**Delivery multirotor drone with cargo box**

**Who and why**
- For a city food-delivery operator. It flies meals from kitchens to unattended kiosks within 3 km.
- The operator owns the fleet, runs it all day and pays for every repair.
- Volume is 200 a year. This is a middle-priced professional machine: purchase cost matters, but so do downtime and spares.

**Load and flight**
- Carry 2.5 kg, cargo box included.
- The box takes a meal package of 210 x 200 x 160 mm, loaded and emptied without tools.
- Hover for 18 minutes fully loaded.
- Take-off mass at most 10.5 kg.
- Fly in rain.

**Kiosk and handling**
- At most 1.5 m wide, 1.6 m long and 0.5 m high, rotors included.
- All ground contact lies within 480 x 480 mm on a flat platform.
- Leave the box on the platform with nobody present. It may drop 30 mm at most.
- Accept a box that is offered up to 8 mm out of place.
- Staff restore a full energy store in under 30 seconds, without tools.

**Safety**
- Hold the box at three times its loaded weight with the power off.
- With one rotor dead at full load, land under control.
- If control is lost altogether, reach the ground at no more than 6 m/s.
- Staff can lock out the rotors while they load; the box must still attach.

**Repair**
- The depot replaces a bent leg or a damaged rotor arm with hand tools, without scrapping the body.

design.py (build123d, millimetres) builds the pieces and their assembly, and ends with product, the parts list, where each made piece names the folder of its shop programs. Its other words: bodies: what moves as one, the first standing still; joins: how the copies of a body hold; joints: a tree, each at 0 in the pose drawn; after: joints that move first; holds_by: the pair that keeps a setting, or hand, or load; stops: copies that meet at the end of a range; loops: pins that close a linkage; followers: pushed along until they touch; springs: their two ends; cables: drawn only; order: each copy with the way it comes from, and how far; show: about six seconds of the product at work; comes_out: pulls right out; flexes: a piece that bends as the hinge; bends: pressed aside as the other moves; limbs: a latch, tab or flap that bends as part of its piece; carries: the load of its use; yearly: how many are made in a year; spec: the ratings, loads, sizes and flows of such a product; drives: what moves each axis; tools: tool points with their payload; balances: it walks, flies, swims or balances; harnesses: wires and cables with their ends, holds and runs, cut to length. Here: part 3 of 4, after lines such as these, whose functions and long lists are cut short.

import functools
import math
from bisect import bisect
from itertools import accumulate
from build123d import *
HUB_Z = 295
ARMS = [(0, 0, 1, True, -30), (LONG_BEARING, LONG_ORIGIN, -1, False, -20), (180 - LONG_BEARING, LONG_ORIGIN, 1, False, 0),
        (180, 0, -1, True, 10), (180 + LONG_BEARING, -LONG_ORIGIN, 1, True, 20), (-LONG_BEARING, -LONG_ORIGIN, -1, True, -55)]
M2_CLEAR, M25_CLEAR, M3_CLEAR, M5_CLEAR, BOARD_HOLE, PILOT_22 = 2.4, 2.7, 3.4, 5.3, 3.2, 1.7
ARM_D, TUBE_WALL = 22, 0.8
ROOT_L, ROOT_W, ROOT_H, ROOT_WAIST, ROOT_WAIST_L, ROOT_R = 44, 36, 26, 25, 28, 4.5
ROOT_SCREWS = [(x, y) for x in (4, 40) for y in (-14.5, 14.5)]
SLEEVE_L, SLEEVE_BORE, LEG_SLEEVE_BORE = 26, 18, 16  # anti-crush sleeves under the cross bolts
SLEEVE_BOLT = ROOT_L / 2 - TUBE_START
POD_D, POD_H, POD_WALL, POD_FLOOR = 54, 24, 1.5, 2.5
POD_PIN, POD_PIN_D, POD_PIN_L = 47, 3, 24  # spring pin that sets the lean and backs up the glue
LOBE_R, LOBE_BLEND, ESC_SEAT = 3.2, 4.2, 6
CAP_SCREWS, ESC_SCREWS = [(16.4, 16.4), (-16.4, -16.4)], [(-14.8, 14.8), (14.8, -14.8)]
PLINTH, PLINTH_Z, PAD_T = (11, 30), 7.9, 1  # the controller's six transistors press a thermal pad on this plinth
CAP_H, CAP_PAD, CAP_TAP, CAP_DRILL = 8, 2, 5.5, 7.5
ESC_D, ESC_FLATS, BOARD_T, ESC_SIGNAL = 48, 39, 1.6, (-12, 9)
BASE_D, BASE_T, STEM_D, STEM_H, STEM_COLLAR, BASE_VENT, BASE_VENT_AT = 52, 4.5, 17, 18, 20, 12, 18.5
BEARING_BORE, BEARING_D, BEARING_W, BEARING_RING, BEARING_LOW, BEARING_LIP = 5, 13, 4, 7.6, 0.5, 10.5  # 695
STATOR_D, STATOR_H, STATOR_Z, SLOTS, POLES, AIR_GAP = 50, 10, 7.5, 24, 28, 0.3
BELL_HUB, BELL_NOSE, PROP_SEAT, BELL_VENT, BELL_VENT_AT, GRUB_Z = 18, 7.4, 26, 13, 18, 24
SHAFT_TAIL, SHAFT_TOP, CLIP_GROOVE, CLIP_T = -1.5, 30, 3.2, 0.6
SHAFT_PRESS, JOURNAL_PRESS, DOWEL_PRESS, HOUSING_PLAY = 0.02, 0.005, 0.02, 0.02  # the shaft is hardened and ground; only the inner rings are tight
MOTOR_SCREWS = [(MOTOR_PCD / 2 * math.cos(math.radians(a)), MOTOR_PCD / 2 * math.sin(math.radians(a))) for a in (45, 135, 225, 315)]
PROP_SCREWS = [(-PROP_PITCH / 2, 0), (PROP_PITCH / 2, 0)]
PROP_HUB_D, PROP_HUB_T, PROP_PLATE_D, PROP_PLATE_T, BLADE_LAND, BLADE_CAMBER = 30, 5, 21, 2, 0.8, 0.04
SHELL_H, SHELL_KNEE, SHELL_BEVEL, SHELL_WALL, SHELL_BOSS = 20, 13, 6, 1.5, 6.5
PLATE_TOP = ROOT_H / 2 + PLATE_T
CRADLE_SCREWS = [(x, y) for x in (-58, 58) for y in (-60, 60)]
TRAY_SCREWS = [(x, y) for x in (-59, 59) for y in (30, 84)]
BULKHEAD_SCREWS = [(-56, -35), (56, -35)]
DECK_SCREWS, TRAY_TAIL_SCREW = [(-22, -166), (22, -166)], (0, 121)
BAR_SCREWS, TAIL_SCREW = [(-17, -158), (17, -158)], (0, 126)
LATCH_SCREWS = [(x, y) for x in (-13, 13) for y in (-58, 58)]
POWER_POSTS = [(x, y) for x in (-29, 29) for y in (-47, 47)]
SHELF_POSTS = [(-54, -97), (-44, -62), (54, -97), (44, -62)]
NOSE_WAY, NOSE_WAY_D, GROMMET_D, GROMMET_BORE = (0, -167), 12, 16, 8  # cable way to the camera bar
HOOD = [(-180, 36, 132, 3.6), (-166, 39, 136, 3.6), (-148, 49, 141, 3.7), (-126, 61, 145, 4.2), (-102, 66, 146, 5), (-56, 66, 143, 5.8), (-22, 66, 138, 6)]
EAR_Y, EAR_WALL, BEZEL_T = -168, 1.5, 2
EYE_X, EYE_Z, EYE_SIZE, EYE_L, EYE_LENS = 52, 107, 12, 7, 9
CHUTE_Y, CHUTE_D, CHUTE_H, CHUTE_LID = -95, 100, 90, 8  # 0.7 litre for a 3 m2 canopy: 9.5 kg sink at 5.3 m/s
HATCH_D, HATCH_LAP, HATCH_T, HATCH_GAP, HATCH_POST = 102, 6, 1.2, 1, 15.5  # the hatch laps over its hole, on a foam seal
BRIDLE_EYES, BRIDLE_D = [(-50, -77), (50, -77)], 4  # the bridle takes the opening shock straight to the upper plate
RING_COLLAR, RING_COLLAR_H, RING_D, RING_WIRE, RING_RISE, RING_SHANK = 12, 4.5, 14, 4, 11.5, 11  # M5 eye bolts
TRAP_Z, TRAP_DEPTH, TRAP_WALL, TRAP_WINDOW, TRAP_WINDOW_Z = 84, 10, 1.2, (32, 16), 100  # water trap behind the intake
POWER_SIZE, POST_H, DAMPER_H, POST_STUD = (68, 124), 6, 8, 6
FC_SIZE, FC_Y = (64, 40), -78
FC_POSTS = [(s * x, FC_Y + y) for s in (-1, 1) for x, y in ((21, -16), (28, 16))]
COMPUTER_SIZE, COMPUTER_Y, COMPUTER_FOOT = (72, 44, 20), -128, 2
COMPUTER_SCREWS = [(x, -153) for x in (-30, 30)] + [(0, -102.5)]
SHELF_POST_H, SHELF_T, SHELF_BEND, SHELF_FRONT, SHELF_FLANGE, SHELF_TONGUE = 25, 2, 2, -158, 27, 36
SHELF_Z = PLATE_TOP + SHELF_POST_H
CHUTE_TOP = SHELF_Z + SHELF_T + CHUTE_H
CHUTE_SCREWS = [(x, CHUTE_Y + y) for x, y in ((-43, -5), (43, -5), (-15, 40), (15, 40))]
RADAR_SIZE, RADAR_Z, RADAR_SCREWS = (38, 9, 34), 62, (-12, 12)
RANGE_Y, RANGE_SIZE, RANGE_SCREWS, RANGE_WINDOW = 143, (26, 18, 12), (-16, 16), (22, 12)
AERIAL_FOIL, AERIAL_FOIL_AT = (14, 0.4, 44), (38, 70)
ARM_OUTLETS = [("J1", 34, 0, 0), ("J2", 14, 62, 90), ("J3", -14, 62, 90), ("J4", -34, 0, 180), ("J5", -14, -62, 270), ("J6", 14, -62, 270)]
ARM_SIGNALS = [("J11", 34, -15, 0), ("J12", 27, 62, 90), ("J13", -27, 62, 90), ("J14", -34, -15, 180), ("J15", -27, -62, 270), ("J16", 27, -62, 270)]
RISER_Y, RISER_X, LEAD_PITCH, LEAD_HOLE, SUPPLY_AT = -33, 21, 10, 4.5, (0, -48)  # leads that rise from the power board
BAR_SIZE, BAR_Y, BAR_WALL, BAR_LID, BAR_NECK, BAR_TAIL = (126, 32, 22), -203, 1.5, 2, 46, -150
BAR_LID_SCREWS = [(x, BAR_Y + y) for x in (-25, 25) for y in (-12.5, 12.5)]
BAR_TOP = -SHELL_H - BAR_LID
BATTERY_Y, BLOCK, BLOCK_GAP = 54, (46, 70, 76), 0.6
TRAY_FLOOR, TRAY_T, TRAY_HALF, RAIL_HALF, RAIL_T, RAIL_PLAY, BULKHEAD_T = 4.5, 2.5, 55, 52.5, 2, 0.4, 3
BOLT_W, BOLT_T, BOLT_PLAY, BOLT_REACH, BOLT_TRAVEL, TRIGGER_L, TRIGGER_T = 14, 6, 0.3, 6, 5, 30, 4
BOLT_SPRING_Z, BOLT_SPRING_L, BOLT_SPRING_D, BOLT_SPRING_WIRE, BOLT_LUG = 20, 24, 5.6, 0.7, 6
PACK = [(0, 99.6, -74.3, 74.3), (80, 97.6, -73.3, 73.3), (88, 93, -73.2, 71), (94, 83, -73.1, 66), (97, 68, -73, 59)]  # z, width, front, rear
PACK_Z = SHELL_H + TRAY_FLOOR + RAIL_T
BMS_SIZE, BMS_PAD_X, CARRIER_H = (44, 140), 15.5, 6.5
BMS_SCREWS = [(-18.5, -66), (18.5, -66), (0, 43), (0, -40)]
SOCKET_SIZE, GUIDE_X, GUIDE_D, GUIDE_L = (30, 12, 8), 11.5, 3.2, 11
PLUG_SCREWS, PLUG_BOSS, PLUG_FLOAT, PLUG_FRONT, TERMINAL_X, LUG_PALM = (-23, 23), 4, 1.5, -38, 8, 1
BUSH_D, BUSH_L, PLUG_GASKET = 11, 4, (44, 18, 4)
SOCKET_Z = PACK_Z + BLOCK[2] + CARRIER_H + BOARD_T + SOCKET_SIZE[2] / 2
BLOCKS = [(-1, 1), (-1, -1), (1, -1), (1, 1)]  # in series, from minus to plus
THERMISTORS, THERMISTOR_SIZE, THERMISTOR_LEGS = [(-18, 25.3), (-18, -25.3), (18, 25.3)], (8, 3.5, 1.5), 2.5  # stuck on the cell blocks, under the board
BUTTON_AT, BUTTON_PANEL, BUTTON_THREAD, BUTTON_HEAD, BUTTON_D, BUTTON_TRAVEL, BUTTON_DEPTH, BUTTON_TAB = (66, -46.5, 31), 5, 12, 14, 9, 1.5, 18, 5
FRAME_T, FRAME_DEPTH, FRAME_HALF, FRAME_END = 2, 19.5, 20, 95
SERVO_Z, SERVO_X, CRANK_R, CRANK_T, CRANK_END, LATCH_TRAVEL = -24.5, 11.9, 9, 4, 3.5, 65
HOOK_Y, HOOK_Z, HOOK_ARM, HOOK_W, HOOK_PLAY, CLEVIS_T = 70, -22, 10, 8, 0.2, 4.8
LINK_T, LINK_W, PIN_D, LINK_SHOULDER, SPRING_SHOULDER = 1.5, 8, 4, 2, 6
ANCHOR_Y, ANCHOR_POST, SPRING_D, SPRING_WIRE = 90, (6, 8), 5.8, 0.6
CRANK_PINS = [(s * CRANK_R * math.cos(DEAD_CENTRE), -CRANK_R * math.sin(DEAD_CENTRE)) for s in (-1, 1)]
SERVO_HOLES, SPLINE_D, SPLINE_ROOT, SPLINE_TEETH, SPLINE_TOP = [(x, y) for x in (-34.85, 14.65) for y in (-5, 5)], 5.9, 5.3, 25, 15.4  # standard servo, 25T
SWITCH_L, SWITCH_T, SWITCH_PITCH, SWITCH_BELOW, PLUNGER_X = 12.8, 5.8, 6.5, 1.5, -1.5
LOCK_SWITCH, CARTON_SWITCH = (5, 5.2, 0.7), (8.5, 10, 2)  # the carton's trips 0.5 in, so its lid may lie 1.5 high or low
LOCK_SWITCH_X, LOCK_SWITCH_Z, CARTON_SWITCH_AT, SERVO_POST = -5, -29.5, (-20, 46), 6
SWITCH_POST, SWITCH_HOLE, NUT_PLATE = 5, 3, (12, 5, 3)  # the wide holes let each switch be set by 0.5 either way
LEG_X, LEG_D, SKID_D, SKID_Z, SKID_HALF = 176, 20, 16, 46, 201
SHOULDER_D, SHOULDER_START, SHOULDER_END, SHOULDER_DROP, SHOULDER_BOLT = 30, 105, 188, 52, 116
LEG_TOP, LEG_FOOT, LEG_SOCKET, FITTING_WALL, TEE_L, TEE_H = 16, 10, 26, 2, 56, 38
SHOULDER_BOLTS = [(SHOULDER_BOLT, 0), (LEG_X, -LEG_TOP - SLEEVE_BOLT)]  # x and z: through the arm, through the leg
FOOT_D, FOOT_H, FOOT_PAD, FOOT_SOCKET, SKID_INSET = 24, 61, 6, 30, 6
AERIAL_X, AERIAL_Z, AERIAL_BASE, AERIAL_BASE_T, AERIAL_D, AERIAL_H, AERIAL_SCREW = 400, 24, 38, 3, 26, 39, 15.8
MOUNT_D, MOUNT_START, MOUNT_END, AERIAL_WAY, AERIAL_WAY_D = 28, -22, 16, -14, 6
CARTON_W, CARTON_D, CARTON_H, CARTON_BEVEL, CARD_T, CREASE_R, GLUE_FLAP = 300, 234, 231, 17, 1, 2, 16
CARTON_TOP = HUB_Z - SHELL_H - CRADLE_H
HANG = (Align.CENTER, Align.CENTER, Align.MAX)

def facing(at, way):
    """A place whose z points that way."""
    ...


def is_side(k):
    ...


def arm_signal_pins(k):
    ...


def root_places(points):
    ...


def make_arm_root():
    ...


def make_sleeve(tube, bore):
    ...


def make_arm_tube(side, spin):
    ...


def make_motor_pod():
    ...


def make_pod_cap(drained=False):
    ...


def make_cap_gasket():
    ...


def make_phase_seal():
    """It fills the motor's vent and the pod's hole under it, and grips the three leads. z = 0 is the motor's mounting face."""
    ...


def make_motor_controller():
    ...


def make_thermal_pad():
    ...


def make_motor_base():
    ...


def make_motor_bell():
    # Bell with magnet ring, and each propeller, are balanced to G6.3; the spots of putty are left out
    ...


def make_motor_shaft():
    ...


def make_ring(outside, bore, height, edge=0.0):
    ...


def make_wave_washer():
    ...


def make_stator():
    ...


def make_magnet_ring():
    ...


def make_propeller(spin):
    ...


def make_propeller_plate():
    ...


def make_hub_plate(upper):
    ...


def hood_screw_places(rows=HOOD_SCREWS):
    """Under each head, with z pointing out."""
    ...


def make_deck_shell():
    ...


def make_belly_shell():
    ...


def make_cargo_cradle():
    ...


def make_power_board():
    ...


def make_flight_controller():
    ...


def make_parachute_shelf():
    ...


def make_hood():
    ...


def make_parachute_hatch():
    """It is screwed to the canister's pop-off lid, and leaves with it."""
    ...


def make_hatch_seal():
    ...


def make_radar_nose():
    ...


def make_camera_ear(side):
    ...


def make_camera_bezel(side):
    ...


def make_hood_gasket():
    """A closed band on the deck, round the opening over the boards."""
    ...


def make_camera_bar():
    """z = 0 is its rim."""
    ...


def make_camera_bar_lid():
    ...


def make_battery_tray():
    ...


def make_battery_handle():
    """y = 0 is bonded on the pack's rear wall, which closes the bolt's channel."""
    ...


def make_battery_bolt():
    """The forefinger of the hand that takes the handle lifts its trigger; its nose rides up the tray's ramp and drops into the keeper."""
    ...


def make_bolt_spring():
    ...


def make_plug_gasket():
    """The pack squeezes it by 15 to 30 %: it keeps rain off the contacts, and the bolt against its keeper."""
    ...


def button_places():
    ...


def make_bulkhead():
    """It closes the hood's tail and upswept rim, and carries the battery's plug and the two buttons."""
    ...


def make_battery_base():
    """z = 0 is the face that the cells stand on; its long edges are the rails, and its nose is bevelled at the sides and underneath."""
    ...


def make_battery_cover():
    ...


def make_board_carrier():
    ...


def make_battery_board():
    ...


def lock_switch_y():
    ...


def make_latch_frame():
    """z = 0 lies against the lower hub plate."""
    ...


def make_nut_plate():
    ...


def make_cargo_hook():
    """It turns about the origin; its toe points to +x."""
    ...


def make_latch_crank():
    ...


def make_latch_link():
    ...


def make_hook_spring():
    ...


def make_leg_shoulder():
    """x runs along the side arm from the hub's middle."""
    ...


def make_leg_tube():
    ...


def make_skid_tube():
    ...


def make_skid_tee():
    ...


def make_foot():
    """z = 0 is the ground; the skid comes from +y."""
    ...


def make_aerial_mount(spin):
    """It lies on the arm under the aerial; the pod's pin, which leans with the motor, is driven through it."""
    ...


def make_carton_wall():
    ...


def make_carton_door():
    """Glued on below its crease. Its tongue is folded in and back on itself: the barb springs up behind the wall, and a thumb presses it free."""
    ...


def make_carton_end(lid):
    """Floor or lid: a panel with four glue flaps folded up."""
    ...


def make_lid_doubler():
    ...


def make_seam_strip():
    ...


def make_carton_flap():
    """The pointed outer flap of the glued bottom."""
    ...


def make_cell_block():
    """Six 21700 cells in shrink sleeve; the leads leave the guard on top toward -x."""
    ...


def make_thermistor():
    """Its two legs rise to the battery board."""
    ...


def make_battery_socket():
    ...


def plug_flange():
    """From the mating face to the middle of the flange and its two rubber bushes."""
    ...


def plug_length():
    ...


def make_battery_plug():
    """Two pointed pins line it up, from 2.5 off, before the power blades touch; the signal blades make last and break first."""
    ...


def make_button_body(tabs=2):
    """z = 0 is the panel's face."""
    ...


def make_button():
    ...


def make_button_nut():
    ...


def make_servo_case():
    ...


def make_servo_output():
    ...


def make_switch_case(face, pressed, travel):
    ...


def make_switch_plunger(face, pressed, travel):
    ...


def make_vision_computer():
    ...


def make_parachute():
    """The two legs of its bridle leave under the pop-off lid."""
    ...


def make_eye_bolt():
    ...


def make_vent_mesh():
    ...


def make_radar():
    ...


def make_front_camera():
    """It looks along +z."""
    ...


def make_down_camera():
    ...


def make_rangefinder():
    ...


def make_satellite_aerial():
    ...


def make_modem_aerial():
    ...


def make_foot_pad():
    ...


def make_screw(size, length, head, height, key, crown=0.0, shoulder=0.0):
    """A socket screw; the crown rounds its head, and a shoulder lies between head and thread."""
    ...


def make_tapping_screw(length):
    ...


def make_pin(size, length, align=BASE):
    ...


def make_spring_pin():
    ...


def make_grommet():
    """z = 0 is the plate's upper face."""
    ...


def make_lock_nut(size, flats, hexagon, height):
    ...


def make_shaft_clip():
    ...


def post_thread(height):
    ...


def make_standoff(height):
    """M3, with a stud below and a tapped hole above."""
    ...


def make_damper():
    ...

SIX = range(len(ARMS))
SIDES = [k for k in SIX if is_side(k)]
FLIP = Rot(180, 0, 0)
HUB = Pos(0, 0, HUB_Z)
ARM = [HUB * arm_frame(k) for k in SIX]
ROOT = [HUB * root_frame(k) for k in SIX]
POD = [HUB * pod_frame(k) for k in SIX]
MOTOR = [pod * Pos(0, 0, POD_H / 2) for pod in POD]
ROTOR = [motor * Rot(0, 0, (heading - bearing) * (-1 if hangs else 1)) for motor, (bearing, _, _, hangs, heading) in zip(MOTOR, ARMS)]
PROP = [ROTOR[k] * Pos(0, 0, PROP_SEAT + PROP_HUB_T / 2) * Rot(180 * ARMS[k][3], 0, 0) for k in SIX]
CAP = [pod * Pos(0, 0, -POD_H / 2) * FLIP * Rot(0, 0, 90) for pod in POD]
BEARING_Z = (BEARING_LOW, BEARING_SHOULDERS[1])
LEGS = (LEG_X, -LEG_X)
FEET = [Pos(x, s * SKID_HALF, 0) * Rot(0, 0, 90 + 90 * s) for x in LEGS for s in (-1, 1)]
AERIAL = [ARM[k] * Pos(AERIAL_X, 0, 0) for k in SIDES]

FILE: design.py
BATTERY = HUB * Pos(0, BATTERY_Y, PACK_Z)
CELLS = [BATTERY * Pos(s * (BLOCK[0] + BLOCK_GAP) / 2, t * (BLOCK[1] + BLOCK_GAP) / 2, 0) * Rot(0, 0, 90 - 90 * s) for s, t in BLOCKS]
BMS = BATTERY * Pos(0, 0, BLOCK[2] + CARRIER_H)
CONTACT = HUB * Pos(0, BATTERY_Y - BMS_SIZE[1] / 2, SOCKET_Z)
PACK_REAR = BATTERY * Pos(0, PACK[0][3], 0) * Rot(math.degrees(math.atan2(PACK[0][3] - PACK[1][3], PACK[1][0])), 0, 0)
BUTTONS = [HUB * at for at in button_places()]
POWER_Z, FC_Z = POST_H - ROOT_H / 2, PLATE_TOP + DAMPER_H
CARTON = Pos(0, 0, CARTON_TOP - CARTON_H)
SERVO = HUB * Location(Plane((SERVO_X, 0, SERVO_Z), x_dir=(0, 1, 0), z_dir=(-1, 0, 0)))
CRANK = HUB * Pos(-CRANK_T, 0, SERVO_Z) * Plane.YZ.location
HOOKS = [HUB * Rot(0, 0, turn) * Pos(0, HOOK_Y, HOOK_Z) * Plane.YZ.location for turn in (180, 0)]
CRANK_EYES = [(y, HUB_Z + SERVO_Z + z) for y, z in CRANK_PINS]
HOOK_EYES = [(s * HOOK_Y, HUB_Z + HOOK_Z - HOOK_ARM) for s in (-1, 1)]
ANCHORS = [(s * ANCHOR_Y, HUB_Z + HOOK_Z - HOOK_ARM) for s in (-1, 1)]
LINK_X, SPRING_X = -HOOK_W / 2 - LINK_SHOULDER / 2, HOOK_W / 2 + SPRING_SHOULDER / 2
LINKS = [Location(Plane((LINK_X - LINK_T / 2, *a), x_dir=(0, b[0] - a[0], b[1] - a[1]), z_dir=(1, 0, 0))) for a, b in zip(CRANK_EYES, HOOK_EYES)]
SWITCHES = [HUB * Location(Plane((LOCK_SWITCH_X, lock_switch_y(), LOCK_SWITCH_Z), x_dir=(0, 0, 1), z_dir=(1, 0, 0))),
            Location(Plane((*CARTON_SWITCH_AT, CARTON_TOP + CARTON_SWITCH[1]), x_dir=(0, 1, 0), z_dir=(-1, 0, 0)))]
SPRING_PINS = [facing((SPRING_X + s * SPRING_SHOULDER / 2, *eye), (s, 0, 0)) for s, eyes in ((-1, ANCHORS), (1, HOOK_EYES)) for eye in eyes]
EYES = [HUB * Pos(s * EYE_X, EAR_Y + BEZEL_T, EYE_Z) * Rot(90, 0, 0) for s in (-1, 1)]
FOILS = [HUB * Pos(s * AERIAL_FOIL_AT[0], HOOD[-1][0] - BULKHEAD_T, AERIAL_FOIL_AT[1]) for s in (-1, 1)]
DOWN_EYE = HUB * Pos(0, BAR_Y, BAR_TOP - BAR_SIZE[2] + BAR_WALL)
CROSS = [root * Pos(ROOT_L / 2, 0, 0) for root in ROOT] + [ARM[k] * Pos(x, 0, z) for x, z in SHOULDER_BOLTS for k in SIDES]  # middles of the cross bolts
SLEEVES = [at * Pos(-SLEEVE_BOLT, 0, 0) * Rot(0, 90, 0) for at in CROSS[:-2]]


def from_above(points, z, frame=HUB):
    return [frame * Pos(x, y, z) for x, y in points]


def from_below(points, z, frame=HUB):
    return [frame * Pos(x, y, z) * FLIP for x, y in points]


def copies(piece, places):
    return [place * piece for place in places]


if __name__ == "__main__":
    m3x5, m3x6, m3x8, m3x10, m3x12, m3x20 = (make_screw(3, length, 5.7, 1.65, 2, crown=1.4) for length in (5, 6, 8, 10, 12, 20))
    m25x6, tapping, long_tapping = make_screw(2.5, 6, 4.7, 1.4, 1.5, crown=1.2), make_tapping_screw(6.5), make_tapping_screw(9.5)
    cap = make_pod_cap()
    assembly = Compound(children=[
        HUB * Pos(0, 0, -PLATE_TOP) * make_hub_plate(False),  # Lower plate-1
        HUB * Pos(0, 0, ROOT_H / 2) * make_hub_plate(True),  # Upper plate-1
        *copies(make_grommet(), [HUB * Pos(*NOSE_WAY, z) for z in (-ROOT_H / 2, PLATE_TOP)]),  # Grommet
        *copies(make_eye_bolt(), from_above(BRIDLE_EYES, PLATE_TOP)),  # Eye bolt
        *copies(make_lock_nut(5, 8, 4.7, 6.2), from_below(BRIDLE_EYES, ROOT_H / 2)),  # Eye bolt nut
        *copies(make_arm_root(), ROOT),  # Arm root
        *copies(m3x8, from_below(root_places(ROOT_SCREWS), -PLATE_TOP) + from_above(root_places(ROOT_SCREWS), PLATE_TOP)),  # Root screw
        ARM[0] * make_arm_tube(True, 1),  # Side arm tube CCW-1
        ARM[3] * make_arm_tube(True, -1),  # Side arm tube CW-1
        *copies(make_arm_tube(False, 1), [ARM[2], ARM[4]]),  # Long arm tube CCW
        *copies(make_arm_tube(False, -1), [ARM[1], ARM[5]]),  # Long arm tube CW
        *copies(make_sleeve(ARM_D, SLEEVE_BORE), SLEEVES),  # Crush sleeve
        *copies(make_screw(3, 30, 5.5, 3, 2.5), [at * Rot(-90, 0, 0) * Pos(0, 0, ROOT_WAIST / 2) for at in CROSS]),  # Cross bolt
        *copies(make_lock_nut(3, 5.5, 2.4, 4), [at * Rot(90, 0, 0) * Pos(0, 0, ROOT_WAIST / 2) for at in CROSS]),  # Lock nut
        *copies(make_motor_pod(), POD),  # Motor pod
        *copies(make_spring_pin(), [pod * Pos(-POD_PIN, 0, 0) * Rot(90, 0, 0) for pod in POD]),  # Pod pin
        *copies(make_motor_base(), MOTOR),  # Motor base
        *copies(m3x8, [at for pod in POD for at in from_below(MOTOR_SCREWS, POD_H / 2 - POD_FLOOR, pod)]),  # Motor screw
        *copies(make_stator(), [motor * Pos(0, 0, STATOR_Z) for motor in MOTOR]),  # Motor stator
        *copies(make_ring(BEARING_D, BEARING_RING + 0.1, BEARING_W, 0.3), [motor * Pos(0, 0, z) for motor in MOTOR for z in BEARING_Z]),  # Bearing outer ring
        *copies(make_ring(BEARING_RING, BEARING_BORE, BEARING_W, 0.15), [motor * Pos(0, 0, z) for motor in MOTOR for z in BEARING_Z]),  # Bearing inner ring
        *copies(make_wave_washer(), [motor * Pos(0, 0, BEARING_LOW + BEARING_W) for motor in MOTOR]),  # Wave washer
        *copies(make_phase_seal(), [motor * Pos(BASE_VENT_AT, 0, 0) for motor in MOTOR]),  # Phase seal
        *copies(make_motor_shaft(), ROTOR),  # Motor shaft
        *copies(make_shaft_clip(), [rotor * Pos(0, 0, BEARING_LOW - CLIP_T) for rotor in ROTOR]),  # Shaft clip
        *copies(make_motor_bell(), ROTOR),  # Motor bell
        *copies(make_pin(2, 6, HANG), [rotor * Pos(0, (BEARING_BORE + SHAFT_PRESS) / 2 + 6, GRUB_Z) * Rot(-90, 0, 0) for rotor in ROTOR]),  # Grub screw
        *copies(make_magnet_ring(), ROTOR),  # Magnet ring
        *copies(make_propeller(1), PROP[0::2]),  # Propeller CCW
        *copies(make_propeller(-1), PROP[1::2]),  # Propeller CW
        *copies(make_propeller_plate(), [rotor * Pos(0, 0, PROP_SEAT + PROP_HUB_T) for rotor in ROTOR]),  # Propeller plate
        *copies(m3x12, [at for rotor in ROTOR for at in from_above(PROP_SCREWS, PROP_SEAT + PROP_HUB_T + PROP_PLATE_T, rotor)]),  # Propeller screw
        *copies(make_thermal_pad(), [pod * Pos(0, 0, PLINTH_Z - PAD_T) for pod in POD]),  # Thermal pad
        *copies(make_motor_controller(), [pod * Pos(0, 0, ESC_SEAT) * FLIP for pod in POD]),  # Motor controller
        *copies(m25x6, [at for pod in POD for at in from_below(ESC_SCREWS, ESC_SEAT - BOARD_T, pod)]),  # Controller screw
        *copies(make_cap_gasket(), CAP),  # Cap gasket
        *copies(cap, [CAP[k] for k in SIDES]),  # Pod cap
        *copies(make_pod_cap(drained=True), CAP[1:3]),  # Rear pod cap
        CAP[4] * cap,  # Green lamp cap-1
        CAP[5] * cap,  # Red lamp cap-1
        *copies(m25x6, [at for place in CAP for at in from_above(CAP_SCREWS, CAP_PAD, place)]),  # Cap screw
        AERIAL[0] * make_aerial_mount(1),  # Port aerial mount-1
        AERIAL[1] * make_aerial_mount(-1),  # Starboard aerial mount-1
        *copies(make_satellite_aerial(), [at * Pos(0, 0, AERIAL_Z) for at in AERIAL]),  # Satellite aerial
        *copies(long_tapping, [at * Pos(0, s * AERIAL_SCREW, AERIAL_Z + AERIAL_BASE_T) for at in AERIAL for s in (-1, 1)]),  # Aerial screw
        *copies(make_leg_shoulder(), [ARM[k] for k in SIDES]),  # Leg shoulder
        *copies(make_leg_tube(), [Pos(x, 0, SKID_Z + LEG_FOOT) for x in LEGS]),  # Leg tube
        *copies(make_sleeve(LEG_D, LEG_SLEEVE_BORE), from_below([(x, 0) for x in LEGS], -LEG_TOP)),  # Leg sleeve
        *copies(make_skid_tee(), [Pos(x, 0, SKID_Z) for x in LEGS]),  # Skid tee
        *copies(make_skid_tube(), [Pos(x, SKID_HALF - SKID_INSET, SKID_Z) * Rot(90, 0, 0) for x in LEGS]),  # Skid tube
        *copies(make_foot(), FEET),  # Foot
        *copies(make_foot_pad(), [foot * Pos(0, 0, FOOT_PAD) for foot in FEET]),  # Foot pad
        HUB * Pos(0, 0, -PLATE_TOP) * make_latch_frame(),  # Latch frame-1
        *copies(m3x5, from_below(LATCH_SCREWS, -PLATE_TOP - FRAME_T)),  # Frame screw
        SERVO * make_servo_case(),  # Servo case-1
        SERVO * make_servo_output(),  # Servo output-1
        *copies(m3x8, from_below(SERVO_HOLES, 0, SERVO)),  # Servo screw
        CRANK * make_latch_crank(),  # Latch crank-1
        CRANK * FLIP * make_ring(9, 3.2, 0.8),  # Crank washer-1
        CRANK * FLIP * Pos(0, 0, 0.8) * m3x6,  # Crank screw-1
        *copies(make_cargo_hook(), HOOKS),  # Cargo hook
        *copies(make_pin(3, 18), [hook * Pos(0, 0, -9) for hook in HOOKS]),  # Hook pin
        *copies(make_latch_link(), LINKS),  # Latch link
        *copies(make_screw(3, 3.5, 6.5, 2, 2, shoulder=LINK_SHOULDER), [facing((LINK_X - LINK_SHOULDER / 2, *eye), (-1, 0, 0)) for eye in CRANK_EYES + HOOK_EYES]),  # Link screw
        *copies(make_screw(3, 3.5, 6.5, 2, 2, shoulder=SPRING_SHOULDER), SPRING_PINS),  # Anchor screw
        *copies(make_hook_spring(), [facing((SPRING_X, y + math.copysign(PIN_D / 2, y), z), (0, -y, 0)) for y, z in ANCHORS]),  # Hook spring
        SWITCHES[0] * make_switch_case(*LOCK_SWITCH),  # Switch case-1
        SWITCHES[0] * make_switch_plunger(*LOCK_SWITCH),  # Switch plunger-1
        SWITCHES[1] * make_switch_case(*CARTON_SWITCH),  # Stroke switch case-1
        SWITCHES[1] * make_switch_plunger(*CARTON_SWITCH),  # Stroke switch plunger-1
        *copies(make_nut_plate(), [at * Pos(0, 0, -SWITCH_POST - NUT_PLATE[2]) for at in SWITCHES]),  # Nut plate
        *copies(make_screw(2, 14, 3.8, 2, 1.5), [at * Pos(s * SWITCH_PITCH / 2, 0, SWITCH_T) for at in SWITCHES for s in (-1, 1)]),  # Switch screw
        *copies(make_standoff(POST_H), from_above(POWER_POSTS, -ROOT_H / 2)),  # Board standoff
        HUB * Pos(0, 0, POWER_Z) * make_power_board(),  # Power board-1
        *copies(make_damper(), from_above(FC_POSTS, PLATE_TOP)),  # Damper
        HUB * Pos(0, FC_Y, FC_Z) * make_flight_controller(),  # Flight controller-1
        *copies(m3x5, from_above(POWER_POSTS, POWER_Z + BOARD_T) + from_above(FC_POSTS, FC_Z + BOARD_T)),  # Board screw
        HUB * Pos(0, RANGE_Y, -ROOT_H / 2) * make_rangefinder(),  # Rangefinder-1
        *copies(m25x6, from_above([(x, RANGE_Y) for x in RANGE_SCREWS], 3 - ROOT_H / 2)),  # Rangefinder screw
        HUB * Pos(0, 0, PLATE_TOP) * make_vision_computer(),  # Vision computer-1
        *copies(m3x6, from_above(COMPUTER_SCREWS, PLATE_TOP + COMPUTER_FOOT + 1)),  # Computer screw
        *copies(make_standoff(SHELF_POST_H), from_above(SHELF_POSTS, PLATE_TOP)),  # Shelf standoff
        HUB * Pos(0, 0, SHELF_Z) * make_parachute_shelf(),  # Parachute shelf-1
        *copies(m3x6, from_above(SHELF_POSTS, SHELF_Z + SHELF_T)),  # Shelf screw
        HUB * Pos(0, 0, SHELF_Z + SHELF_T) * make_parachute(),  # Parachute-1
        *copies(m3x8, from_below(CHUTE_SCREWS, SHELF_Z)),  # Parachute screw
        HUB * Pos(0, SHELF_FRONT, RADAR_Z) * make_radar(),  # Radar-1
        *copies(m25x6, [HUB * facing((x, SHELF_FRONT + SHELF_T, RADAR_Z), (0, 1, 0)) for x in RADAR_SCREWS]),  # Radar screw
        HUB * make_deck_shell(),  # Deck shell-1
        HUB * make_belly_shell(),  # Belly shell-1
        *copies(m3x8, from_above(DECK_SCREWS, SHELL_H) + from_below([TAIL_SCREW], -SHELL_H)),  # Shell screw
        Pos(0, 0, CARTON_TOP) * make_cargo_cradle(),  # Cargo cradle-1

        *copies(m3x10, from_below(CRADLE_SCREWS, -SHELL_H - SHELL_WALL)),  # Cradle screw
        HUB * Pos(0, 0, BAR_TOP) * make_camera_bar(),  # Camera bar-1
        HUB * Pos(0, 0, BAR_TOP) * make_camera_bar_lid(),  # Camera bar lid-1
        DOWN_EYE * make_down_camera(),  # Down camera-1
        *copies(long_tapping, from_above(BAR_LID_SCREWS, -SHELL_H)),  # Bar lid screw
        *copies(m3x12, from_below(BAR_SCREWS, BAR_TOP - 2.5)),  # Bar screw
        HUB * Pos(0, 0, SHELL_H) * make_hood_gasket(),  # Hood gasket-1
        HUB * make_hood(),  # Hood-1
        *copies(tapping, [HUB * at for at in hood_screw_places()]),  # Hood screw
        HUB * make_radar_nose(),  # Radar nose-1
        HUB * Pos(0, HOOD[0][0] + TRAP_DEPTH, TRAP_WINDOW_Z) * make_vent_mesh(),  # Vent mesh-1
        HUB * make_hatch_seal(),  # Hatch seal-1
        HUB * make_parachute_hatch(),  # Parachute hatch-1
        HUB * Pos(0, CHUTE_Y, CHUTE_TOP + HATCH_POST) * m3x20,  # Hatch screw-1
        HUB * make_camera_ear(-1),  # Starboard ear-1
        HUB * make_camera_ear(1),  # Port ear-1
        HUB * make_camera_bezel(-1),  # Starboard bezel-1
        HUB * make_camera_bezel(1),  # Port bezel-1
        *copies(make_front_camera(), EYES),  # Front camera
        HUB * make_battery_tray(),  # Battery tray-1
        HUB * make_bulkhead(),  # Bulkhead-1
        *copies(m3x10, from_above(TRAY_SCREWS + BULKHEAD_SCREWS + [TRAY_TAIL_SCREW], SHELL_H + TRAY_T)),  # Tray screw
        *copies(make_modem_aerial(), FOILS),  # Modem aerial
        CONTACT * make_battery_plug(),  # Battery plug-1
        *copies(make_ring(BUSH_D, M2_CLEAR, BUSH_L), [CONTACT * facing((x, BUSH_L / 2 - plug_flange(), 0), (0, -1, 0)) for x in PLUG_SCREWS]),  # Plug bush
        *copies(long_tapping, [CONTACT * facing((x, -BUSH_L / 2 - plug_flange(), 0), (0, -1, 0)) for x in PLUG_SCREWS]),  # Plug screw
        *copies(make_screw(4, 6, 7.6, 2.2, 2.5, crown=1.8), [HUB * facing((s * TERMINAL_X, PLUG_FRONT - LUG_PALM, SOCKET_Z), (0, -1, 0)) for s in (1, -1)]),  # Terminal screw
        HUB * Pos(0, HOOD[-1][0], SOCKET_Z) * Rot(-90, 0, 0) * make_plug_gasket(),  # Plug gasket-1
        BUTTONS[0] * make_button_body(),  # Power button body-1
        BUTTONS[0] * make_button(),  # Power button-1
        BUTTONS[1] * make_button_body(3),  # Stop button body-1
        BUTTONS[1] * make_button(),  # Stop button-1
        *copies(make_button_nut(), [at * Pos(0, 0, -BUTTON_PANEL) for at in BUTTONS]),  # Button nut
        BATTERY * make_battery_base(),  # Battery base-1
        *copies(make_cell_block(), CELLS),  # Cell block
        BATTERY * Pos(0, 0, BLOCK[2]) * make_board_carrier(),  # Board carrier-1
        *copies(make_thermistor(), from_above(THERMISTORS, BLOCK[2], BATTERY)),  # Thermistor
        BMS * make_battery_board(),  # Battery board-1
        *copies(tapping, from_above(BMS_SCREWS, BOARD_T, BMS)),  # Battery board screw
        CONTACT * make_battery_socket(),  # Battery socket-1
        BATTERY * make_battery_cover(),  # Battery cover-1
        PACK_REAR * make_battery_handle(),  # Battery handle-1
        PACK_REAR * make_battery_bolt(),  # Battery bolt-1
        PACK_REAR * Pos(0, BOLT_PLAY + BOLT_T / 2, BOLT_SPRING_Z) * make_bolt_spring(),  # Bolt spring-1
        CARTON * make_carton_wall(),  # Carton wall-1
        CARTON * Pos(CARTON_W / 2 - CARD_T, 0, CARTON_H / 2) * Rot(0, 0, -90) * Rot(90, 0, 0) * make_seam_strip(),  # Seam strip-1
        CARTON * make_carton_door(),  # Carton door-1
        CARTON * Pos(0, 0, CARD_T) * make_carton_end(False),  # Carton floor-1
        CARTON * make_carton_flap(),  # Carton flap-1
        Pos(0, 0, CARTON_TOP) * FLIP * make_carton_end(True),  # Carton lid-1
        Pos(0, 0, CARTON_TOP - CARD_T) * FLIP * make_lid_doubler(),  # Lid doubler-1
    ])


# ---------------------------------------------------------------- product

UP, DOWN, AHEAD, BEHIND, PORT, STARBOARD = [0, 0, 1], [0, 0, -1], [0, -1, 0], [0, 1, 0], [1, 0, 0], [-1, 0, 0]
ALU, STRONG_ALU, STAINLESS = "aluminium 6061-T6", "aluminium 7075-T6", "stainless steel 420"
CARBON, ANODISED, BLACK, GREY, YELLOW = "#34363a anodised", "black anodised", "#26282c plastic", "#45484e plastic", "#f7c600 paint"


def point(frame, x=0.0, y=0.0, z=0.0):
    return [round(v, 3) for v in (frame * Pos(x, y, z)).position]


def way(frame, x=0.0, y=0.0, z=0.0):
    return [round(v, 6) for v in (frame * Pos(x, y, z)).position - frame.position]


def named(piece, count, first=1):
    return [f"{piece}-{n}" for n in range(first, first + count)]


def put(names, source=None, travel=40, **more):
    return {"put": [names] if isinstance(names, str) else names, **({"from": source, "travel": travel} if source else {}), **more}


def thread(size, start, end, male=False):
    return {"male": male, "d": size, "pitch": {2: 0.4, 2.5: 0.45, 3: 0.5, 4: 0.7, 5: 0.8, 12: 0.75}[size], "from": list(start), "to": list(end)}


def unit(name, material, finish, grams, **more):
    return {"bought": name, "material": material, "finish": finish, "grams": grams, **more}


def post_threads(height):
    return [thread(3, (0, 0, 0), (0, 0, -POST_STUD), True), thread(3, (0, 0, height), (0, 0, height - post_thread(height)))]


MADE = [
    (["Lower plate", "Upper plate", "Side arm tube CCW", "Side arm tube CW", "Long arm tube CCW", "Long arm tube CW", "Leg tube", "Skid tube"], STRONG_ALU, CARBON),
    (["Arm root", "Crush sleeve", "Leg sleeve", "Motor pod", "Motor base", "Latch frame", "Propeller plate"], ALU, ANODISED),
    (["Motor bell", "Latch crank", "Cargo hook", "Nut plate"], STRONG_ALU, ANODISED),
    (["Parachute shelf"], "aluminium 5052-H32", ANODISED),
    (["Motor shaft"], STAINLESS, "stainless steel"),
    (["Latch link", "Hook spring", "Bolt spring"], "stainless steel 304", "stainless steel"),
    (["Propeller CCW", "Propeller CW"], "PA6-GF30", BLACK),
    (["Deck shell", "Belly shell", "Battery base", "Battery cover"], "PC-ABS V0", BLACK),
    (["Cargo cradle"], "PC-ABS", GREY),
    (["Hood"], "PC-ABS", YELLOW),
    (["Pod cap", "Rear pod cap"], "PC", BLACK),
    (["Radar nose", "Parachute hatch", "Port ear", "Starboard ear"], "PA12", YELLOW),
    (["Port bezel", "Starboard bezel", "Battery tray", "Battery handle", "Battery bolt", "Bulkhead", "Board carrier"], "PA12", "#141517 plastic"),
    (["Camera bar", "Camera bar lid", "Leg shoulder", "Skid tee", "Foot", "Port aerial mount", "Starboard aerial mount"], "PA12", GREY),
    (["Hood gasket", "Cap gasket", "Plug gasket"], "foam", "black foam"),
    (["Phase seal"], "silicone", "black rubber"),
    (["Thermal pad"], "silicone", "#7f9bb5 rubber"),
    (["Motor controller", "Power board", "Flight controller", "Battery board"], "FR4", "green paint"),
    (["Carton wall", "Carton door", "Carton lid"], "card", "#f2f2ee paint"),
    (["Seam strip", "Lid doubler"], "card", "card"),
    (["Carton floor", "Carton flap"], "card", "#f5a414 paint"),
]
PIECES = {name: {"folder": name.lower().replace(" ", "_"), "material": material, "finish": finish} for names, material, finish in MADE for name in names}
MOTOR_SET = "frameless outrunner motor set 5010, 24N28P, 170 KV, 50 V 600 W"
PLUG_NAME = "blind-mate blade connector plug, 2 x 90 A on M4 terminals and 4 signal leads, 60 V, floating 1.5 on sleeved rubber bushes"
SERVO_NAME, SWITCH_NAME = "sealed digital servo 40 x 20, metal gears 250:1, 25T spline, 6 V 2 N m", "subminiature microswitch 12.8 x 6.5 x 5.8, 1 A 125 V"
STROKE_SWITCH_NAME = "sealed long-stroke microswitch 12.8 x 10 x 5.8, 3 overtravel, 0.1 A 30 V"
# Screws into metal go in with medium thread-locker, which is not listed as a join
PIECES |= {name: {"bought": size} for size, names in {
    "ISO7380 M3x5": ["Frame screw", "Board screw"], "ISO7380 M3x6": ["Crank screw", "Computer screw", "Shelf screw"],
    "ISO7380 M3x8": ["Root screw", "Motor screw", "Servo screw", "Parachute screw", "Shell screw"],
    "ISO7380 M3x10": ["Cradle screw", "Tray screw"], "ISO7380 M3x12": ["Propeller screw", "Bar screw"], "ISO7380 M3x20": ["Hatch screw"],
    "ISO7380 M4x6": ["Terminal screw"], "ISO7040 M5": ["Eye bolt nut"],
    "ISO7380 M2.5x6": ["Controller screw", "Cap screw", "Rangefinder screw", "Radar screw"],
    "ISO4762 M3x30": ["Cross bolt"], "ISO4762 M2x14": ["Switch screw"], "ISO10511 M3": ["Lock nut"], "ISO4026 M2x6": ["Grub screw"],
    "TAPPING 2.2x6.5": ["Hood screw", "Battery board screw"], "TAPPING 2.2x9.5": ["Aerial screw", "Bar lid screw", "Plug screw"],
    "BEARING 695": ["Bearing outer ring", "Bearing inner ring"], "DIN6799 3.2": ["Shaft clip"], "ISO2338 3x18": ["Hook pin"],
}.items() for name in names}
PIECES |= {
    "Carton door": {**PIECES["Carton door"], "flexible": True},  # 1 mm card: it hinges on a crease, and its barb is a spring
    "Green lamp cap": {**PIECES["Pod cap"], "finish": "#17745a translucent plastic"},
    "Red lamp cap": {**PIECES["Pod cap"], "finish": "#9c1f35 translucent plastic"},
    "Motor stator": unit(MOTOR_SET, "copper on silicon steel", "copper", 82),
    "Magnet ring": unit(MOTOR_SET, "steel with NdFeB magnets", "blackened steel", 36),
    "Servo case": unit(SERVO_NAME, "pa6, glass-filled", "black plastic", 58.8),
    "Servo output": unit(SERVO_NAME, "brass", "brass", 1.2, threads=[thread(3, (0, 0, SPLINE_TOP), (0, 0, SPLINE_TOP - 6.5))]),
    "Switch case": unit(SWITCH_NAME, "pbt", "black plastic", 0.6),
    "Switch plunger": unit(SWITCH_NAME, "pbt", "red plastic", 0.02),
    "Stroke switch case": unit(STROKE_SWITCH_NAME, "pbt", "black plastic", 1),
    "Stroke switch plunger": unit(STROKE_SWITCH_NAME, "pbt", "red plastic", 0.02),
    "Link screw": unit("shoulder screw 4 x 2, M3, low head", "hardened steel, nickel-plated", "steel", 0.8,
                       threads=[thread(3, (0, 0, -LINK_SHOULDER), (0, 0, -LINK_SHOULDER - 3.5), True)]),
    "Anchor screw": unit("shoulder screw 4 x 6, M3, low head", "hardened steel, nickel-plated", "steel", 1.2,
                         threads=[thread(3, (0, 0, -SPRING_SHOULDER), (0, 0, -SPRING_SHOULDER - 3.5), True)]),
    "Board standoff": unit("male-female hexagon standoff M3 x 6 + 6, 5.5 across flats, brass", "brass", "brass", 1.41, threads=post_threads(POST_H)),
    "Shelf standoff": unit("male-female hexagon standoff M3 x 25 + 6, 5.5 across flats, aluminium 7075", "aluminium 7075", "aluminium", 1.8, threads=post_threads(SHELF_POST_H)),
    "Damper": unit("silicone vibration damper M3, 7 x 8, stud and tapped hole", "steel with silicone", "#3a6fc4 plastic", 1.1, threads=post_threads(DAMPER_H)),
    "Crank washer": unit("large washer ISO 7093 M3, 3.2 x 9 x 0.8", "stainless steel", "stainless steel", 0.35),
    "Wave washer": unit("wave spring washer for bearing 624, 12.6 x 10 x 0.2, 15 N", "spring steel", "bright steel", 0.072, flexible=True),
    "Pod pin": unit("slotted spring pin ISO 8752 3 x 24, heavy duty, 6.32 kN", "spring steel", "oiled spring steel", 0.8, flexible=True),
    "Grommet": unit("rubber grommet for a 12 mm hole, 12 x 8, 3 mm panel", "rubber", "black rubber", 1.03, flexible=True),
    "Foot pad": {"bought": "FOOT 22x6", "finish": "black rubber"},
    "Cell block": unit("lithium-ion block of six 21700 cells, 3S2P, 10.8 V 10 Ah 90 A, with power and balance leads", "lithium-ion cells", "#2f6db5 plastic", 470),
    "Thermistor": unit("NTC thermistor 10 k, insulated flat head, wire legs", "epoxy", "black plastic", 0.1),
    "Battery socket": unit("blind-mate blade connector socket, 2 x 90 A and 4 signals, 60 V", "pbt with copper contacts", "black plastic", 7),
    "Battery plug": unit(PLUG_NAME, "pbt with copper contacts", "black plastic", 16,
                         threads=[thread(4, (s * TERMINAL_X, -plug_length(), 0), (s * TERMINAL_X, 7 - plug_length(), 0)) for s in (-1, 1)]),
    "Plug bush": unit(PLUG_NAME, "steel with silicone", "black rubber", 0.7),
    **{f"{use} button{part}": unit(f"panel push button 12 mm, {action}, flush, 2 A", "stainless steel 304", "blackened steel", grams, **more)
       for use, action in (("Power", "momentary"), ("Stop", "latching, changeover contact"))
       for part, grams, more in ((" body", 5, {"threads": [thread(BUTTON_THREAD, (0, 0, 0), (0, 0, -BUTTON_THREAD), True)]}), ("", 0.8, {}))},
    "Button nut": unit("panel nut M12 x 0.75, 14 across flats", "nickel brass", "nickel", 1.1, threads=[thread(BUTTON_THREAD, (0, 0, 0), (0, 0, -3))]),
    "Vision computer": unit("vision computer module with 4G modem, finned case, 12 V 12 W", "aluminium", "grey anodised", 110),
    "Parachute": unit("parachute canister for 10 kg, 3 m2 canopy, spring ejection, with bridle, its own trigger, cell and cut-off line, 5 V", "nylon", BLACK, 400,
                      threads=[*(thread(3, (x, y, 0), (x, y, 7)) for x, y in CHUTE_SCREWS), thread(3, (0, CHUTE_Y, CHUTE_H), (0, CHUTE_Y, CHUTE_H - 7))]),
    "Eye bolt": unit("eye bolt M5 x 11, forged, breaks at 6 kN", "stainless steel 316", "stainless steel", 10, threads=[thread(5, (0, 0, 0), (0, 0, -RING_SHANK), True)]),
    "Hatch seal": unit("self-adhesive EPDM foam tape 3 x 1.5", "foam", "black foam", 0.3),
    "Vent mesh": unit("self-adhesive water-repellent vent mesh 38 x 22", "polyester", "black plastic", 0.1),
    "Radar": unit("millimetre-wave radar module 77 GHz, 5 V 2 W", "pbt", "dark grey plastic", 18, threads=[thread(2.5, (x, 0, 0), (x, -6, 0)) for x in RADAR_SCREWS]),
    "Front camera": unit("global-shutter camera module 12 x 12, 3.3 V 0.3 W", "glass and aluminium", "#1b2233 plastic", 3),
    "Down camera": unit("stereo and colour camera module with three lenses, USB, 5 V 2 W", "glass and aluminium", "#1b2233 plastic", 42),
    "Rangefinder": unit("laser rangefinder module 8 m, 5 V 0.4 W", "abs", "#1b2233 plastic", 6),
    "Satellite aerial": unit("RTK satellite receiver with helix aerial and compass, 5 V 0.6 W", "abs", GREY, 24),
    "Modem aerial": unit("self-adhesive 4G foil aerial with coax lead", "polyimide with copper", "#b06a28 plastic", 1),
}

TUBES = ["Side arm tube CCW-1", "Long arm tube CW-1", "Long arm tube CCW-1", "Side arm tube CW-1", "Long arm tube CCW-2", "Long arm tube CW-2"]
PROPELLERS = [f"Propeller {'CCW' if ARMS[k][2] > 0 else 'CW'}-{k // 2 + 1}" for k in SIX]
MOUNTS = ["Port aerial mount-1", "Starboard aerial mount-1"]
CAPS = ["Pod cap-1", "Rear pod cap-1", "Rear pod cap-2", "Pod cap-2", "Green lamp cap-1", "Red lamp cap-1"]
BATTERY_COPIES = ["Battery base-1", "Battery cover-1", "Battery handle-1", "Bolt spring-1", "Board carrier-1", "Battery board-1", "Battery socket-1",
                  *named("Cell block", 4), *named("Thermistor", 3), *named("Battery board screw", 4)]
CARTON_COPIES = ["Carton wall-1", "Seam strip-1", "Carton floor-1", "Carton flap-1", "Carton lid-1", "Lid doubler-1"]
ENDS, PUSHED = ("front", "rear"), dict(zip(("Power button", "Stop button"), BUTTONS))
# joint, pieces, what presses it, sizes, place
LIMIT_SWITCHES = [("lock switch", "Switch", "Cargo hook-2", LOCK_SWITCH, SWITCHES[0]), ("carton switch", "Stroke switch", "Carton lid-1", CARTON_SWITCH, SWITCHES[1])]


def rotor_copies(k):
    return [*(f"{piece}-{k + 1}" for piece in ("Motor shaft", "Shaft clip", "Motor bell", "Grub screw", "Magnet ring", "Propeller plate")),
            PROPELLERS[k], *named("Propeller screw", 2, 2 * k + 1), *named("Bearing inner ring", 2, 2 * k + 1)]


def arm_joins(k):
    n = k + 1
    return [[TUBES[k], f"Arm root-{n}", "glue"], [TUBES[k], f"Crush sleeve-{n}", "glue"], [TUBES[k], f"Motor pod-{n}", "glue"], [f"Pod pin-{n}", f"Motor pod-{n}", "press"],
            [f"Motor stator-{n}", f"Motor base-{n}", "glue"], [f"Magnet ring-{n}", f"Motor bell-{n}", "glue"], [f"Motor shaft-{n}", f"Motor bell-{n}", "press"],
            *([ring, f"Motor base-{n}", "glue"] for ring in named("Bearing outer ring", 2, 2 * k + 1)),
            *([ring, f"Motor shaft-{n}", "press"] for ring in named("Bearing inner ring", 2, 2 * k + 1)),
            [f"Phase seal-{n}", f"Motor base-{n}", "glue"], [f"Thermal pad-{n}", f"Motor pod-{n}", "glue"], [f"Cap gasket-{n}", f"Motor pod-{n}", "glue"]]


def leg_joins(i):
    n = i + 1
    return [[f"Leg shoulder-{n}", TUBES[SIDES[i]], "glue"], [MOUNTS[i], TUBES[SIDES[i]], "glue"], [f"Crush sleeve-{n + 6}", TUBES[SIDES[i]], "glue"],
            [f"Leg sleeve-{n}", f"Leg tube-{n}", "glue"], [f"Leg tube-{n}", f"Skid tee-{n}", "glue"], [f"Skid tube-{n}", f"Skid tee-{n}", "glue"],
            *([foot, f"Skid tube-{n}", "glue"] for foot in named("Foot", 2, 2 * i + 1)), *([f"Foot pad-{m}", f"Foot-{m}", "glue"] for m in (2 * i + 1, 2 * i + 2))]


def cross_bolt_steps(n):
    at = CROSS[n - 1]
    return [put(f"Cross bolt-{n}", way(at, y=1)), put(f"Lock nut-{n}", way(at, y=-1), 15)]


def arm_steps(k):
    """The motor is built, then the arm round its tube. Each bearing is pressed on the shaft by its inner ring, and slides into the base."""
    n, out, back, along, inward = k + 1, way(POD[k], z=1), way(POD[k], z=-1), way(ARM[k], x=1), way(ARM[k], x=-1)
    bearing = lambda m: [f"Bearing outer ring-{2 * k + m}", f"Bearing inner ring-{2 * k + m}"]
    bell = [put(f"Motor bell-{n}"), put(f"Motor shaft-{n}", back), put(f"Grub screw-{n}", way(ROTOR[k], y=1)), put(bearing(2), back), put(f"Magnet ring-{n}", back)]
    motor = [put(f"Motor base-{n}"), put(f"Motor stator-{n}", out), put(f"Phase seal-{n}", back), {"group": f"bell {n}", "steps": bell}, put(f"@bell {n}", out),
             put(f"Wave washer-{n}", back), put(bearing(1), back), put(f"Shaft clip-{n}", way(ROTOR[k], x=-1))]
    arm = [put(TUBES[k])]
    if is_side(k):
        i = SIDES.index(k)
        arm += [put(f"Crush sleeve-{i + 7}", inward, 80), put(f"Leg shoulder-{i + 1}", inward, 150), *cross_bolt_steps(i + 7), put(MOUNTS[i], along, 60),
                put(f"Satellite aerial-{i + 1}", UP), put(named("Aerial screw", 2, 2 * i + 1), UP, 50)]
    arm += [put(f"Crush sleeve-{n}", inward), put(f"Arm root-{n}", inward, 60), *cross_bolt_steps(n), put(f"Motor pod-{n}", along), put(f"Pod pin-{n}", way(POD[k], y=1)),
            {"group": f"motor {n}", "steps": motor}, put(f"@motor {n}", out), put(named("Motor screw", 4, 4 * k + 1), back),
            put(f"Thermal pad-{n}", back), put(f"Motor controller-{n}", back), put(named("Controller screw", 2, 2 * k + 1), back)]
    return [{"group": f"arm {n}", "steps": arm}, put(f"@arm {n}", UP, 80), put(named("Root screw", 4, 4 * k + 1), DOWN)]


def leg_steps(i):
    n, (front, rear) = i + 1, named("Foot", 2, 2 * i + 1)
    leg = [put(f"Skid tee-{n}"), put(f"Skid tube-{n}", BEHIND, 240), put(front, AHEAD), put(rear, BEHIND), put(named("Foot pad", 2, 2 * i + 1), DOWN),
           put(f"Leg tube-{n}", UP), put(f"Leg sleeve-{n}", UP)]
    return [{"group": f"leg {n}", "steps": leg}, put(f"@leg {n}", DOWN, 60), *cross_bolt_steps(i + 9)]


LATCH_STEPS = [
    put("Latch frame-1"), put(["Servo case-1", "Servo output-1"], DOWN), put(named("Servo screw", 4), PORT),
    put("Latch crank-1", path=[[-4.5, 0, 0], [0, 0, -30]]), put("Crank washer-1", STARBOARD), put("Crank screw-1", STARBOARD),
    put(named("Cargo hook", 2), DOWN), put(named("Hook pin", 2), PORT), put(named("Latch link", 2), DOWN), put(named("Link screw", 4), STARBOARD),
    put(named("Anchor screw", 2), STARBOARD), put(named("Anchor screw", 2, 3), PORT),
    put(["Switch case-1", "Switch plunger-1"], BEHIND), put("Nut plate-1", STARBOARD), put(named("Switch screw", 2), PORT), put(named("Hook spring", 2), DOWN),
    put(["Stroke switch case-1", "Stroke switch plunger-1"], STARBOARD), put("Nut plate-2", DOWN), put(named("Switch screw", 2, 3), STARBOARD)]
HOOD_STEPS = [
    put("Hood-1"), put("Hatch seal-1", UP), {"group": "nose", "steps": [put("Radar nose-1"), put("Vent mesh-1", BEHIND)]}, put("@nose", AHEAD),
    put("Starboard ear-1", [-0.8, -0.5, 0.33]), put("Port ear-1", [0.8, -0.5, 0.33]),
    *(step for n, side in enumerate(("Starboard", "Port"), 1)
      for step in ({"group": f"eye {n}", "steps": [put(f"{side} bezel-1"), put(f"Front camera-{n}", BEHIND)]}, put(f"@eye {n}", AHEAD)))]
BAR_STEPS = [put("Camera bar-1"), put("Down camera-1", UP), put("Camera bar lid-1", UP), put(named("Bar lid screw", 4), UP)]
BULKHEAD_STEPS = [
    put("Bulkhead-1"), put(["Battery plug-1", *named("Plug bush", 2)], AHEAD), put(named("Plug screw", 2), AHEAD), put("Plug gasket-1", BEHIND),
    put(named("Modem aerial", 2), AHEAD),
    put(["Power button body-1", "Power button-1"], STARBOARD), put("Button nut-1", PORT), put(["Stop button body-1", "Stop button-1"], PORT), put("Button nut-2", STARBOARD)]
BATTERY_STEPS = [
    put("Battery base-1"), put(named("Cell block", 4), UP), put("Board carrier-1", UP), put(named("Thermistor", 3), UP), put("Battery board-1", UP),
    put("Battery socket-1", UP), put(named("Battery board screw", 4), UP), put("Battery cover-1", UP, 110),
    {"group": "handle", "steps": [put("Battery handle-1"), put("Battery bolt-1", path=[way(PACK_REAR, z=4), way(PACK_REAR, y=-35)]),
                                  put("Bolt spring-1", way(PACK_REAR, y=-1))]},
    put("@handle", way(PACK_REAR, y=1))]
CARTON_STEPS = [
    put("Carton wall-1"), put("Seam strip-1", UP, 230), put("Carton floor-1", DOWN), put("Carton flap-1", DOWN),
    {"group": "lid", "steps": [put("Carton lid-1"), put("Lid doubler-1", DOWN)]}, put("@lid", UP), put("Carton door-1", BEHIND)]
ORDER = [
    put("Lower plate-1"), put("Grommet-1", UP), {"group": "latch", "steps": LATCH_STEPS}, put("@latch", DOWN), put(named("Frame screw", 4), DOWN),
    put(named("Board standoff", 4), UP), put("Rangefinder-1", UP), put(named("Rangefinder screw", 2), UP),
    *(step for k in SIX for step in arm_steps(k)),
    put("Power board-1", UP), put(named("Board screw", 4), UP),
    {"group": "upper plate", "steps": [put("Upper plate-1"), put(named("Eye bolt", 2), UP), put(named("Eye bolt nut", 2), DOWN)]},
    put("@upper plate", UP), put("Grommet-2", UP), put(named("Root screw", 24, 25), UP),
    *(put(names, way(CAP[k], z=1)) for k in SIX for names in (f"Cap gasket-{k + 1}", CAPS[k], named("Cap screw", 2, 2 * k + 1))),
    put("Belly shell-1", DOWN, 70), put("Shell screw-3", DOWN), put("Cargo cradle-1", DOWN), put(named("Cradle screw", 4), DOWN),
    {"group": "camera bar", "steps": BAR_STEPS}, put("@camera bar", DOWN), put(named("Bar screw", 2), DOWN),
    *leg_steps(0), *leg_steps(1),
    put("Deck shell-1", UP), put(named("Shell screw", 2), UP), put("Hood gasket-1", UP),
    put("Vision computer-1", UP), put(named("Computer screw", 3), UP),
    put(named("Damper", 4), UP), put("Flight controller-1", UP), put(named("Board screw", 4, 5), UP),
    {"group": "bulkhead", "steps": BULKHEAD_STEPS}, put("@bulkhead", UP), put("Battery tray-1", UP), put(named("Tray screw", 7), UP),
    put(named("Terminal screw", 2), AHEAD), put(named("Shelf standoff", 4), UP),
    {"group": "parachute", "steps": [put("Parachute shelf-1"), put("Radar-1", AHEAD), put(named("Radar screw", 2), BEHIND, 110),
                                     put("Parachute-1", UP), put(named("Parachute screw", 4), DOWN)]},
    put("@parachute", UP, 110), put(named("Shelf screw", 4), UP, 110),
    {"group": "hood", "steps": HOOD_STEPS}, put("@hood", UP, 130),
    *(put(f"Hood screw-{n}", way(at, z=1)) for n, at in enumerate(hood_screw_places(), 1)), put("Parachute hatch-1", UP), put("Hatch screw-1", UP),
    *(put(names, way(POD[k], z=1)) for k in SIX for names in (PROPELLERS[k], f"Propeller plate-{k + 1}", named("Propeller screw", 2, 2 * k + 1))),
    {"group": "battery", "steps": BATTERY_STEPS}, put("@battery", BEHIND, 180),
    {"group": "carton", "steps": CARTON_STEPS}, put("@carton", DOWN, 260)]  # the servo opens the hooks for this step and shuts them after it


# ---------------------------------------------------------------- wiring
# Rails
#   VBAT  43.2 V, 27 A in hover, 75 A for seconds: cells, battery board (60 A fuse, shunt, cut-off), blade connector, AWG8 silicone, power board (15 A fuse to each arm)
#         the pack goes in and comes out dead: a press on the power button ("Power button") switches it on, a long press off
#   +12V  1 A: power board U1, harness "Computer supply", to the computer, which feeds its cameras; each converter has its own fuse
#   +5V   0.7 A: power board U2 to satellite aerials and rangefinder, and by "Bus" to flight controller, parachute and radar
#   +6V   1 A, 2 A stalled: power board U3 to the servo, and as second feed to the flight controller
#   +10V and +3V3: made on each motor controller for its gates, lamp and processor
# Drives
#   rotor n: half bridges of motor controller n, "Phase nA" to "nC" (7 A, held to 18 A by its shunt), fed by "Arm n" (4.3 A, 14 A peak), signal Mn; commutated by back EMF
#   latch: the servo's own driver and potentiometer, "Servo", signal SERVO
# Inputs
#   flight controller: lock and carton switches ("Switches"), "Rangefinder", satellite aerials ("Arm 1", "Arm 4"), all by "Sensors"; "Radar", "Battery data"
#   computer: "Camera 1", "Camera 2", "Down camera", "Aerial 1", "Aerial 2", and the flight controller by "Link"
# Stop: the latching stop button raises STOP ("Stop button"), or the parachute's trigger CUT ("Parachute"), and the flight controller's buffer takes the signal
#   from all six motors; the servo still works, so the carton is loaded with the button in. The motors beep before they start.
#   Released, the button raises STOP_FREE instead. With neither raised a wire is broken: that keeps the motors off on the ground, and stops nothing in flight

POWER, FC, THIN = "Power board-1", "Flight controller-1", "AWG26 PTFE"
COMPUTER_TOP, COMPUTER_REAR = PLATE_TOP + COMPUTER_FOOT + COMPUTER_SIZE[2], COMPUTER_Y + COMPUTER_SIZE[1] / 2
COLOURS = {"GND": "black", "+5V": "red", "+6V": "red", "+12V": "red"}


def hub(x, y, z):
    return point(HUB, x, y, z)


def socket(board, ref, **more):
    return {"board": board, "ref": ref, **more}


def outlet(copy, by, at, out, row=PORT, **more):
    return {"on": copy, "by": by, "at": at, "out": out, "row": row, **more}


def pin_to_pin(nets, a="a", b="b", size=THIN, amps=0.4, first=1):
    return [[net, f"{a}.{first + i}", f"{b}.{i + 1}", f"{size} {COLOURS.get(net, ('white', 'yellow', 'blue', 'green')[i % 4])}", amps if net in COLOURS else 0.01]
            for i, net in enumerate(nets)]


def lead(name, after, a, b, via, cover=None, **more):
    """A harness with two ends."""
    return {"name": name, "after": after, "ends": {"a": a, "b": b}, "runs": [{"via": ["a", *via, "b"], **({"cover": cover} if cover else {})}], **more}


def cable(kind, d, amps):
    return [{"kind": kind, "d": d, "from": "a", "to": "b", "amps": amps}]


def plug_leads(side):
    return outlet("Battery plug-1", "lead", hub(side * GUIDE_X, HOOD[-1][0] - BULKHEAD_T - PLUG_BOSS / 2, SOCKET_Z - SOCKET_SIZE[2] / 2), DOWN)


def button_tabs(button, tabs=2):
    at = PUSHED[button]
    return outlet(f"{button} body-1", "solder", point(at, z=-BUTTON_DEPTH - BUTTON_TAB), way(at, z=-1), way(at, x=1), pitch=BUTTON_TAB / (tabs - 1))


def battery_lead(n, side, net, colour):
    """Soldered to the power board on the bench; its ring lug is screwed to the plug, so that bulkhead, deck and plate come off without an iron."""
    lug = outlet("Battery plug-1", "ring M4", hub(side * TERMINAL_X, PLUG_FRONT, SOCKET_Z), DOWN, AHEAD, after="Tray screw-7", mm2=10.5)  # JIS C 2805 lug R8-4
    return lead(f"Battery lead {n}", "Power board-1", lug, socket(POWER, f"J{19 + n}", out=UP), [115, hub(side * 12, RISER_Y - 3, 55)],
                wires=[[net, "a.1", "b.1", f"AWG8 silicone {colour}", 27]])


def arm_harness(k):
    """It passes under the cross bolts, and on the cap's side of the pod's pin."""
    n, along, side = k + 1, way(ARM[k], x=1), is_side(k)
    controller, plugged = f"Motor controller-{n}", {"after": "Board screw-4", "keyed": "it reaches only its own socket", "fitted_in_place": side}
    ends = {"power": socket(POWER, ARM_OUTLETS[k][0], **plugged), "signal": socket(POWER, ARM_SIGNALS[k][0], **plugged),
            "pads": socket(controller, "J1", out=way(POD[k], z=-1)), "input": socket(controller, "J2")}
    holds = {"root": {"by": "glue", "on": f"Crush sleeve-{n}", "at": point(ROOT[k], 13, 0, -5.7), "along": along},
             "neck": {"at": point(POD[k], -36, 0, -5), "along": along}}
    runs = [["power", 23 if side else 41, "root"], ["signal", 36 if side else 46, point(ROOT[k], -2, 0, -4), "root"],
            ["neck", 27, "pads"], ["neck", 33, point(POD[k], -18, -7, -9), "input"]]
    wires = [["GND", "power.1", "pads.2", "AWG16 silicone black", 4.3], [f"ARM{n}>VBAT", "power.2", "pads.1", "AWG16 silicone red", 4.3],
             [f"M{n}>SIG", "signal.1", "input.1", f"{THIN} white", 0.01], ["GND", "signal.2", "input.2", f"{THIN} black", 0.01]]
    past_root, past_pod = point(ROOT[k], ROOT_L / 2, 0, -5), point(POD[k], -POD_PIN, 0, -5)
    if side:
        hole = AERIAL_X + AERIAL_WAY
        ends["aerial"] = outlet(f"Satellite aerial-{SIDES.index(k) + 1}", "lead", point(ARM[k], hole + 2, 0, AERIAL_Z), DOWN, BEHIND)
        holds["fork"] = {"at": point(ARM[k], hole - 18, 0, 0), "along": along}
        runs += [{"via": ["root", 305, past_root, point(ARM[k], SHOULDER_BOLT, 0, -5), "fork"], "cover": "twisted"}, ["fork", 48, past_pod, "neck"],
                 {"via": ["fork", 37, point(ARM[k], hole, 0, ARM_D / 2), "aerial"], "cover": "sleeve"}]
        wires += pin_to_pin(arm_signal_pins(k)[2:], "signal", "aerial", amps=0.12, first=3)
    else:
        runs.append({"via": ["root", 425, past_root, past_pod, "neck"], "cover": "twisted"})
    return {"name": f"Arm {n}", "after": controller, "ends": ends, "holds": holds, "runs": runs, "wires": wires}
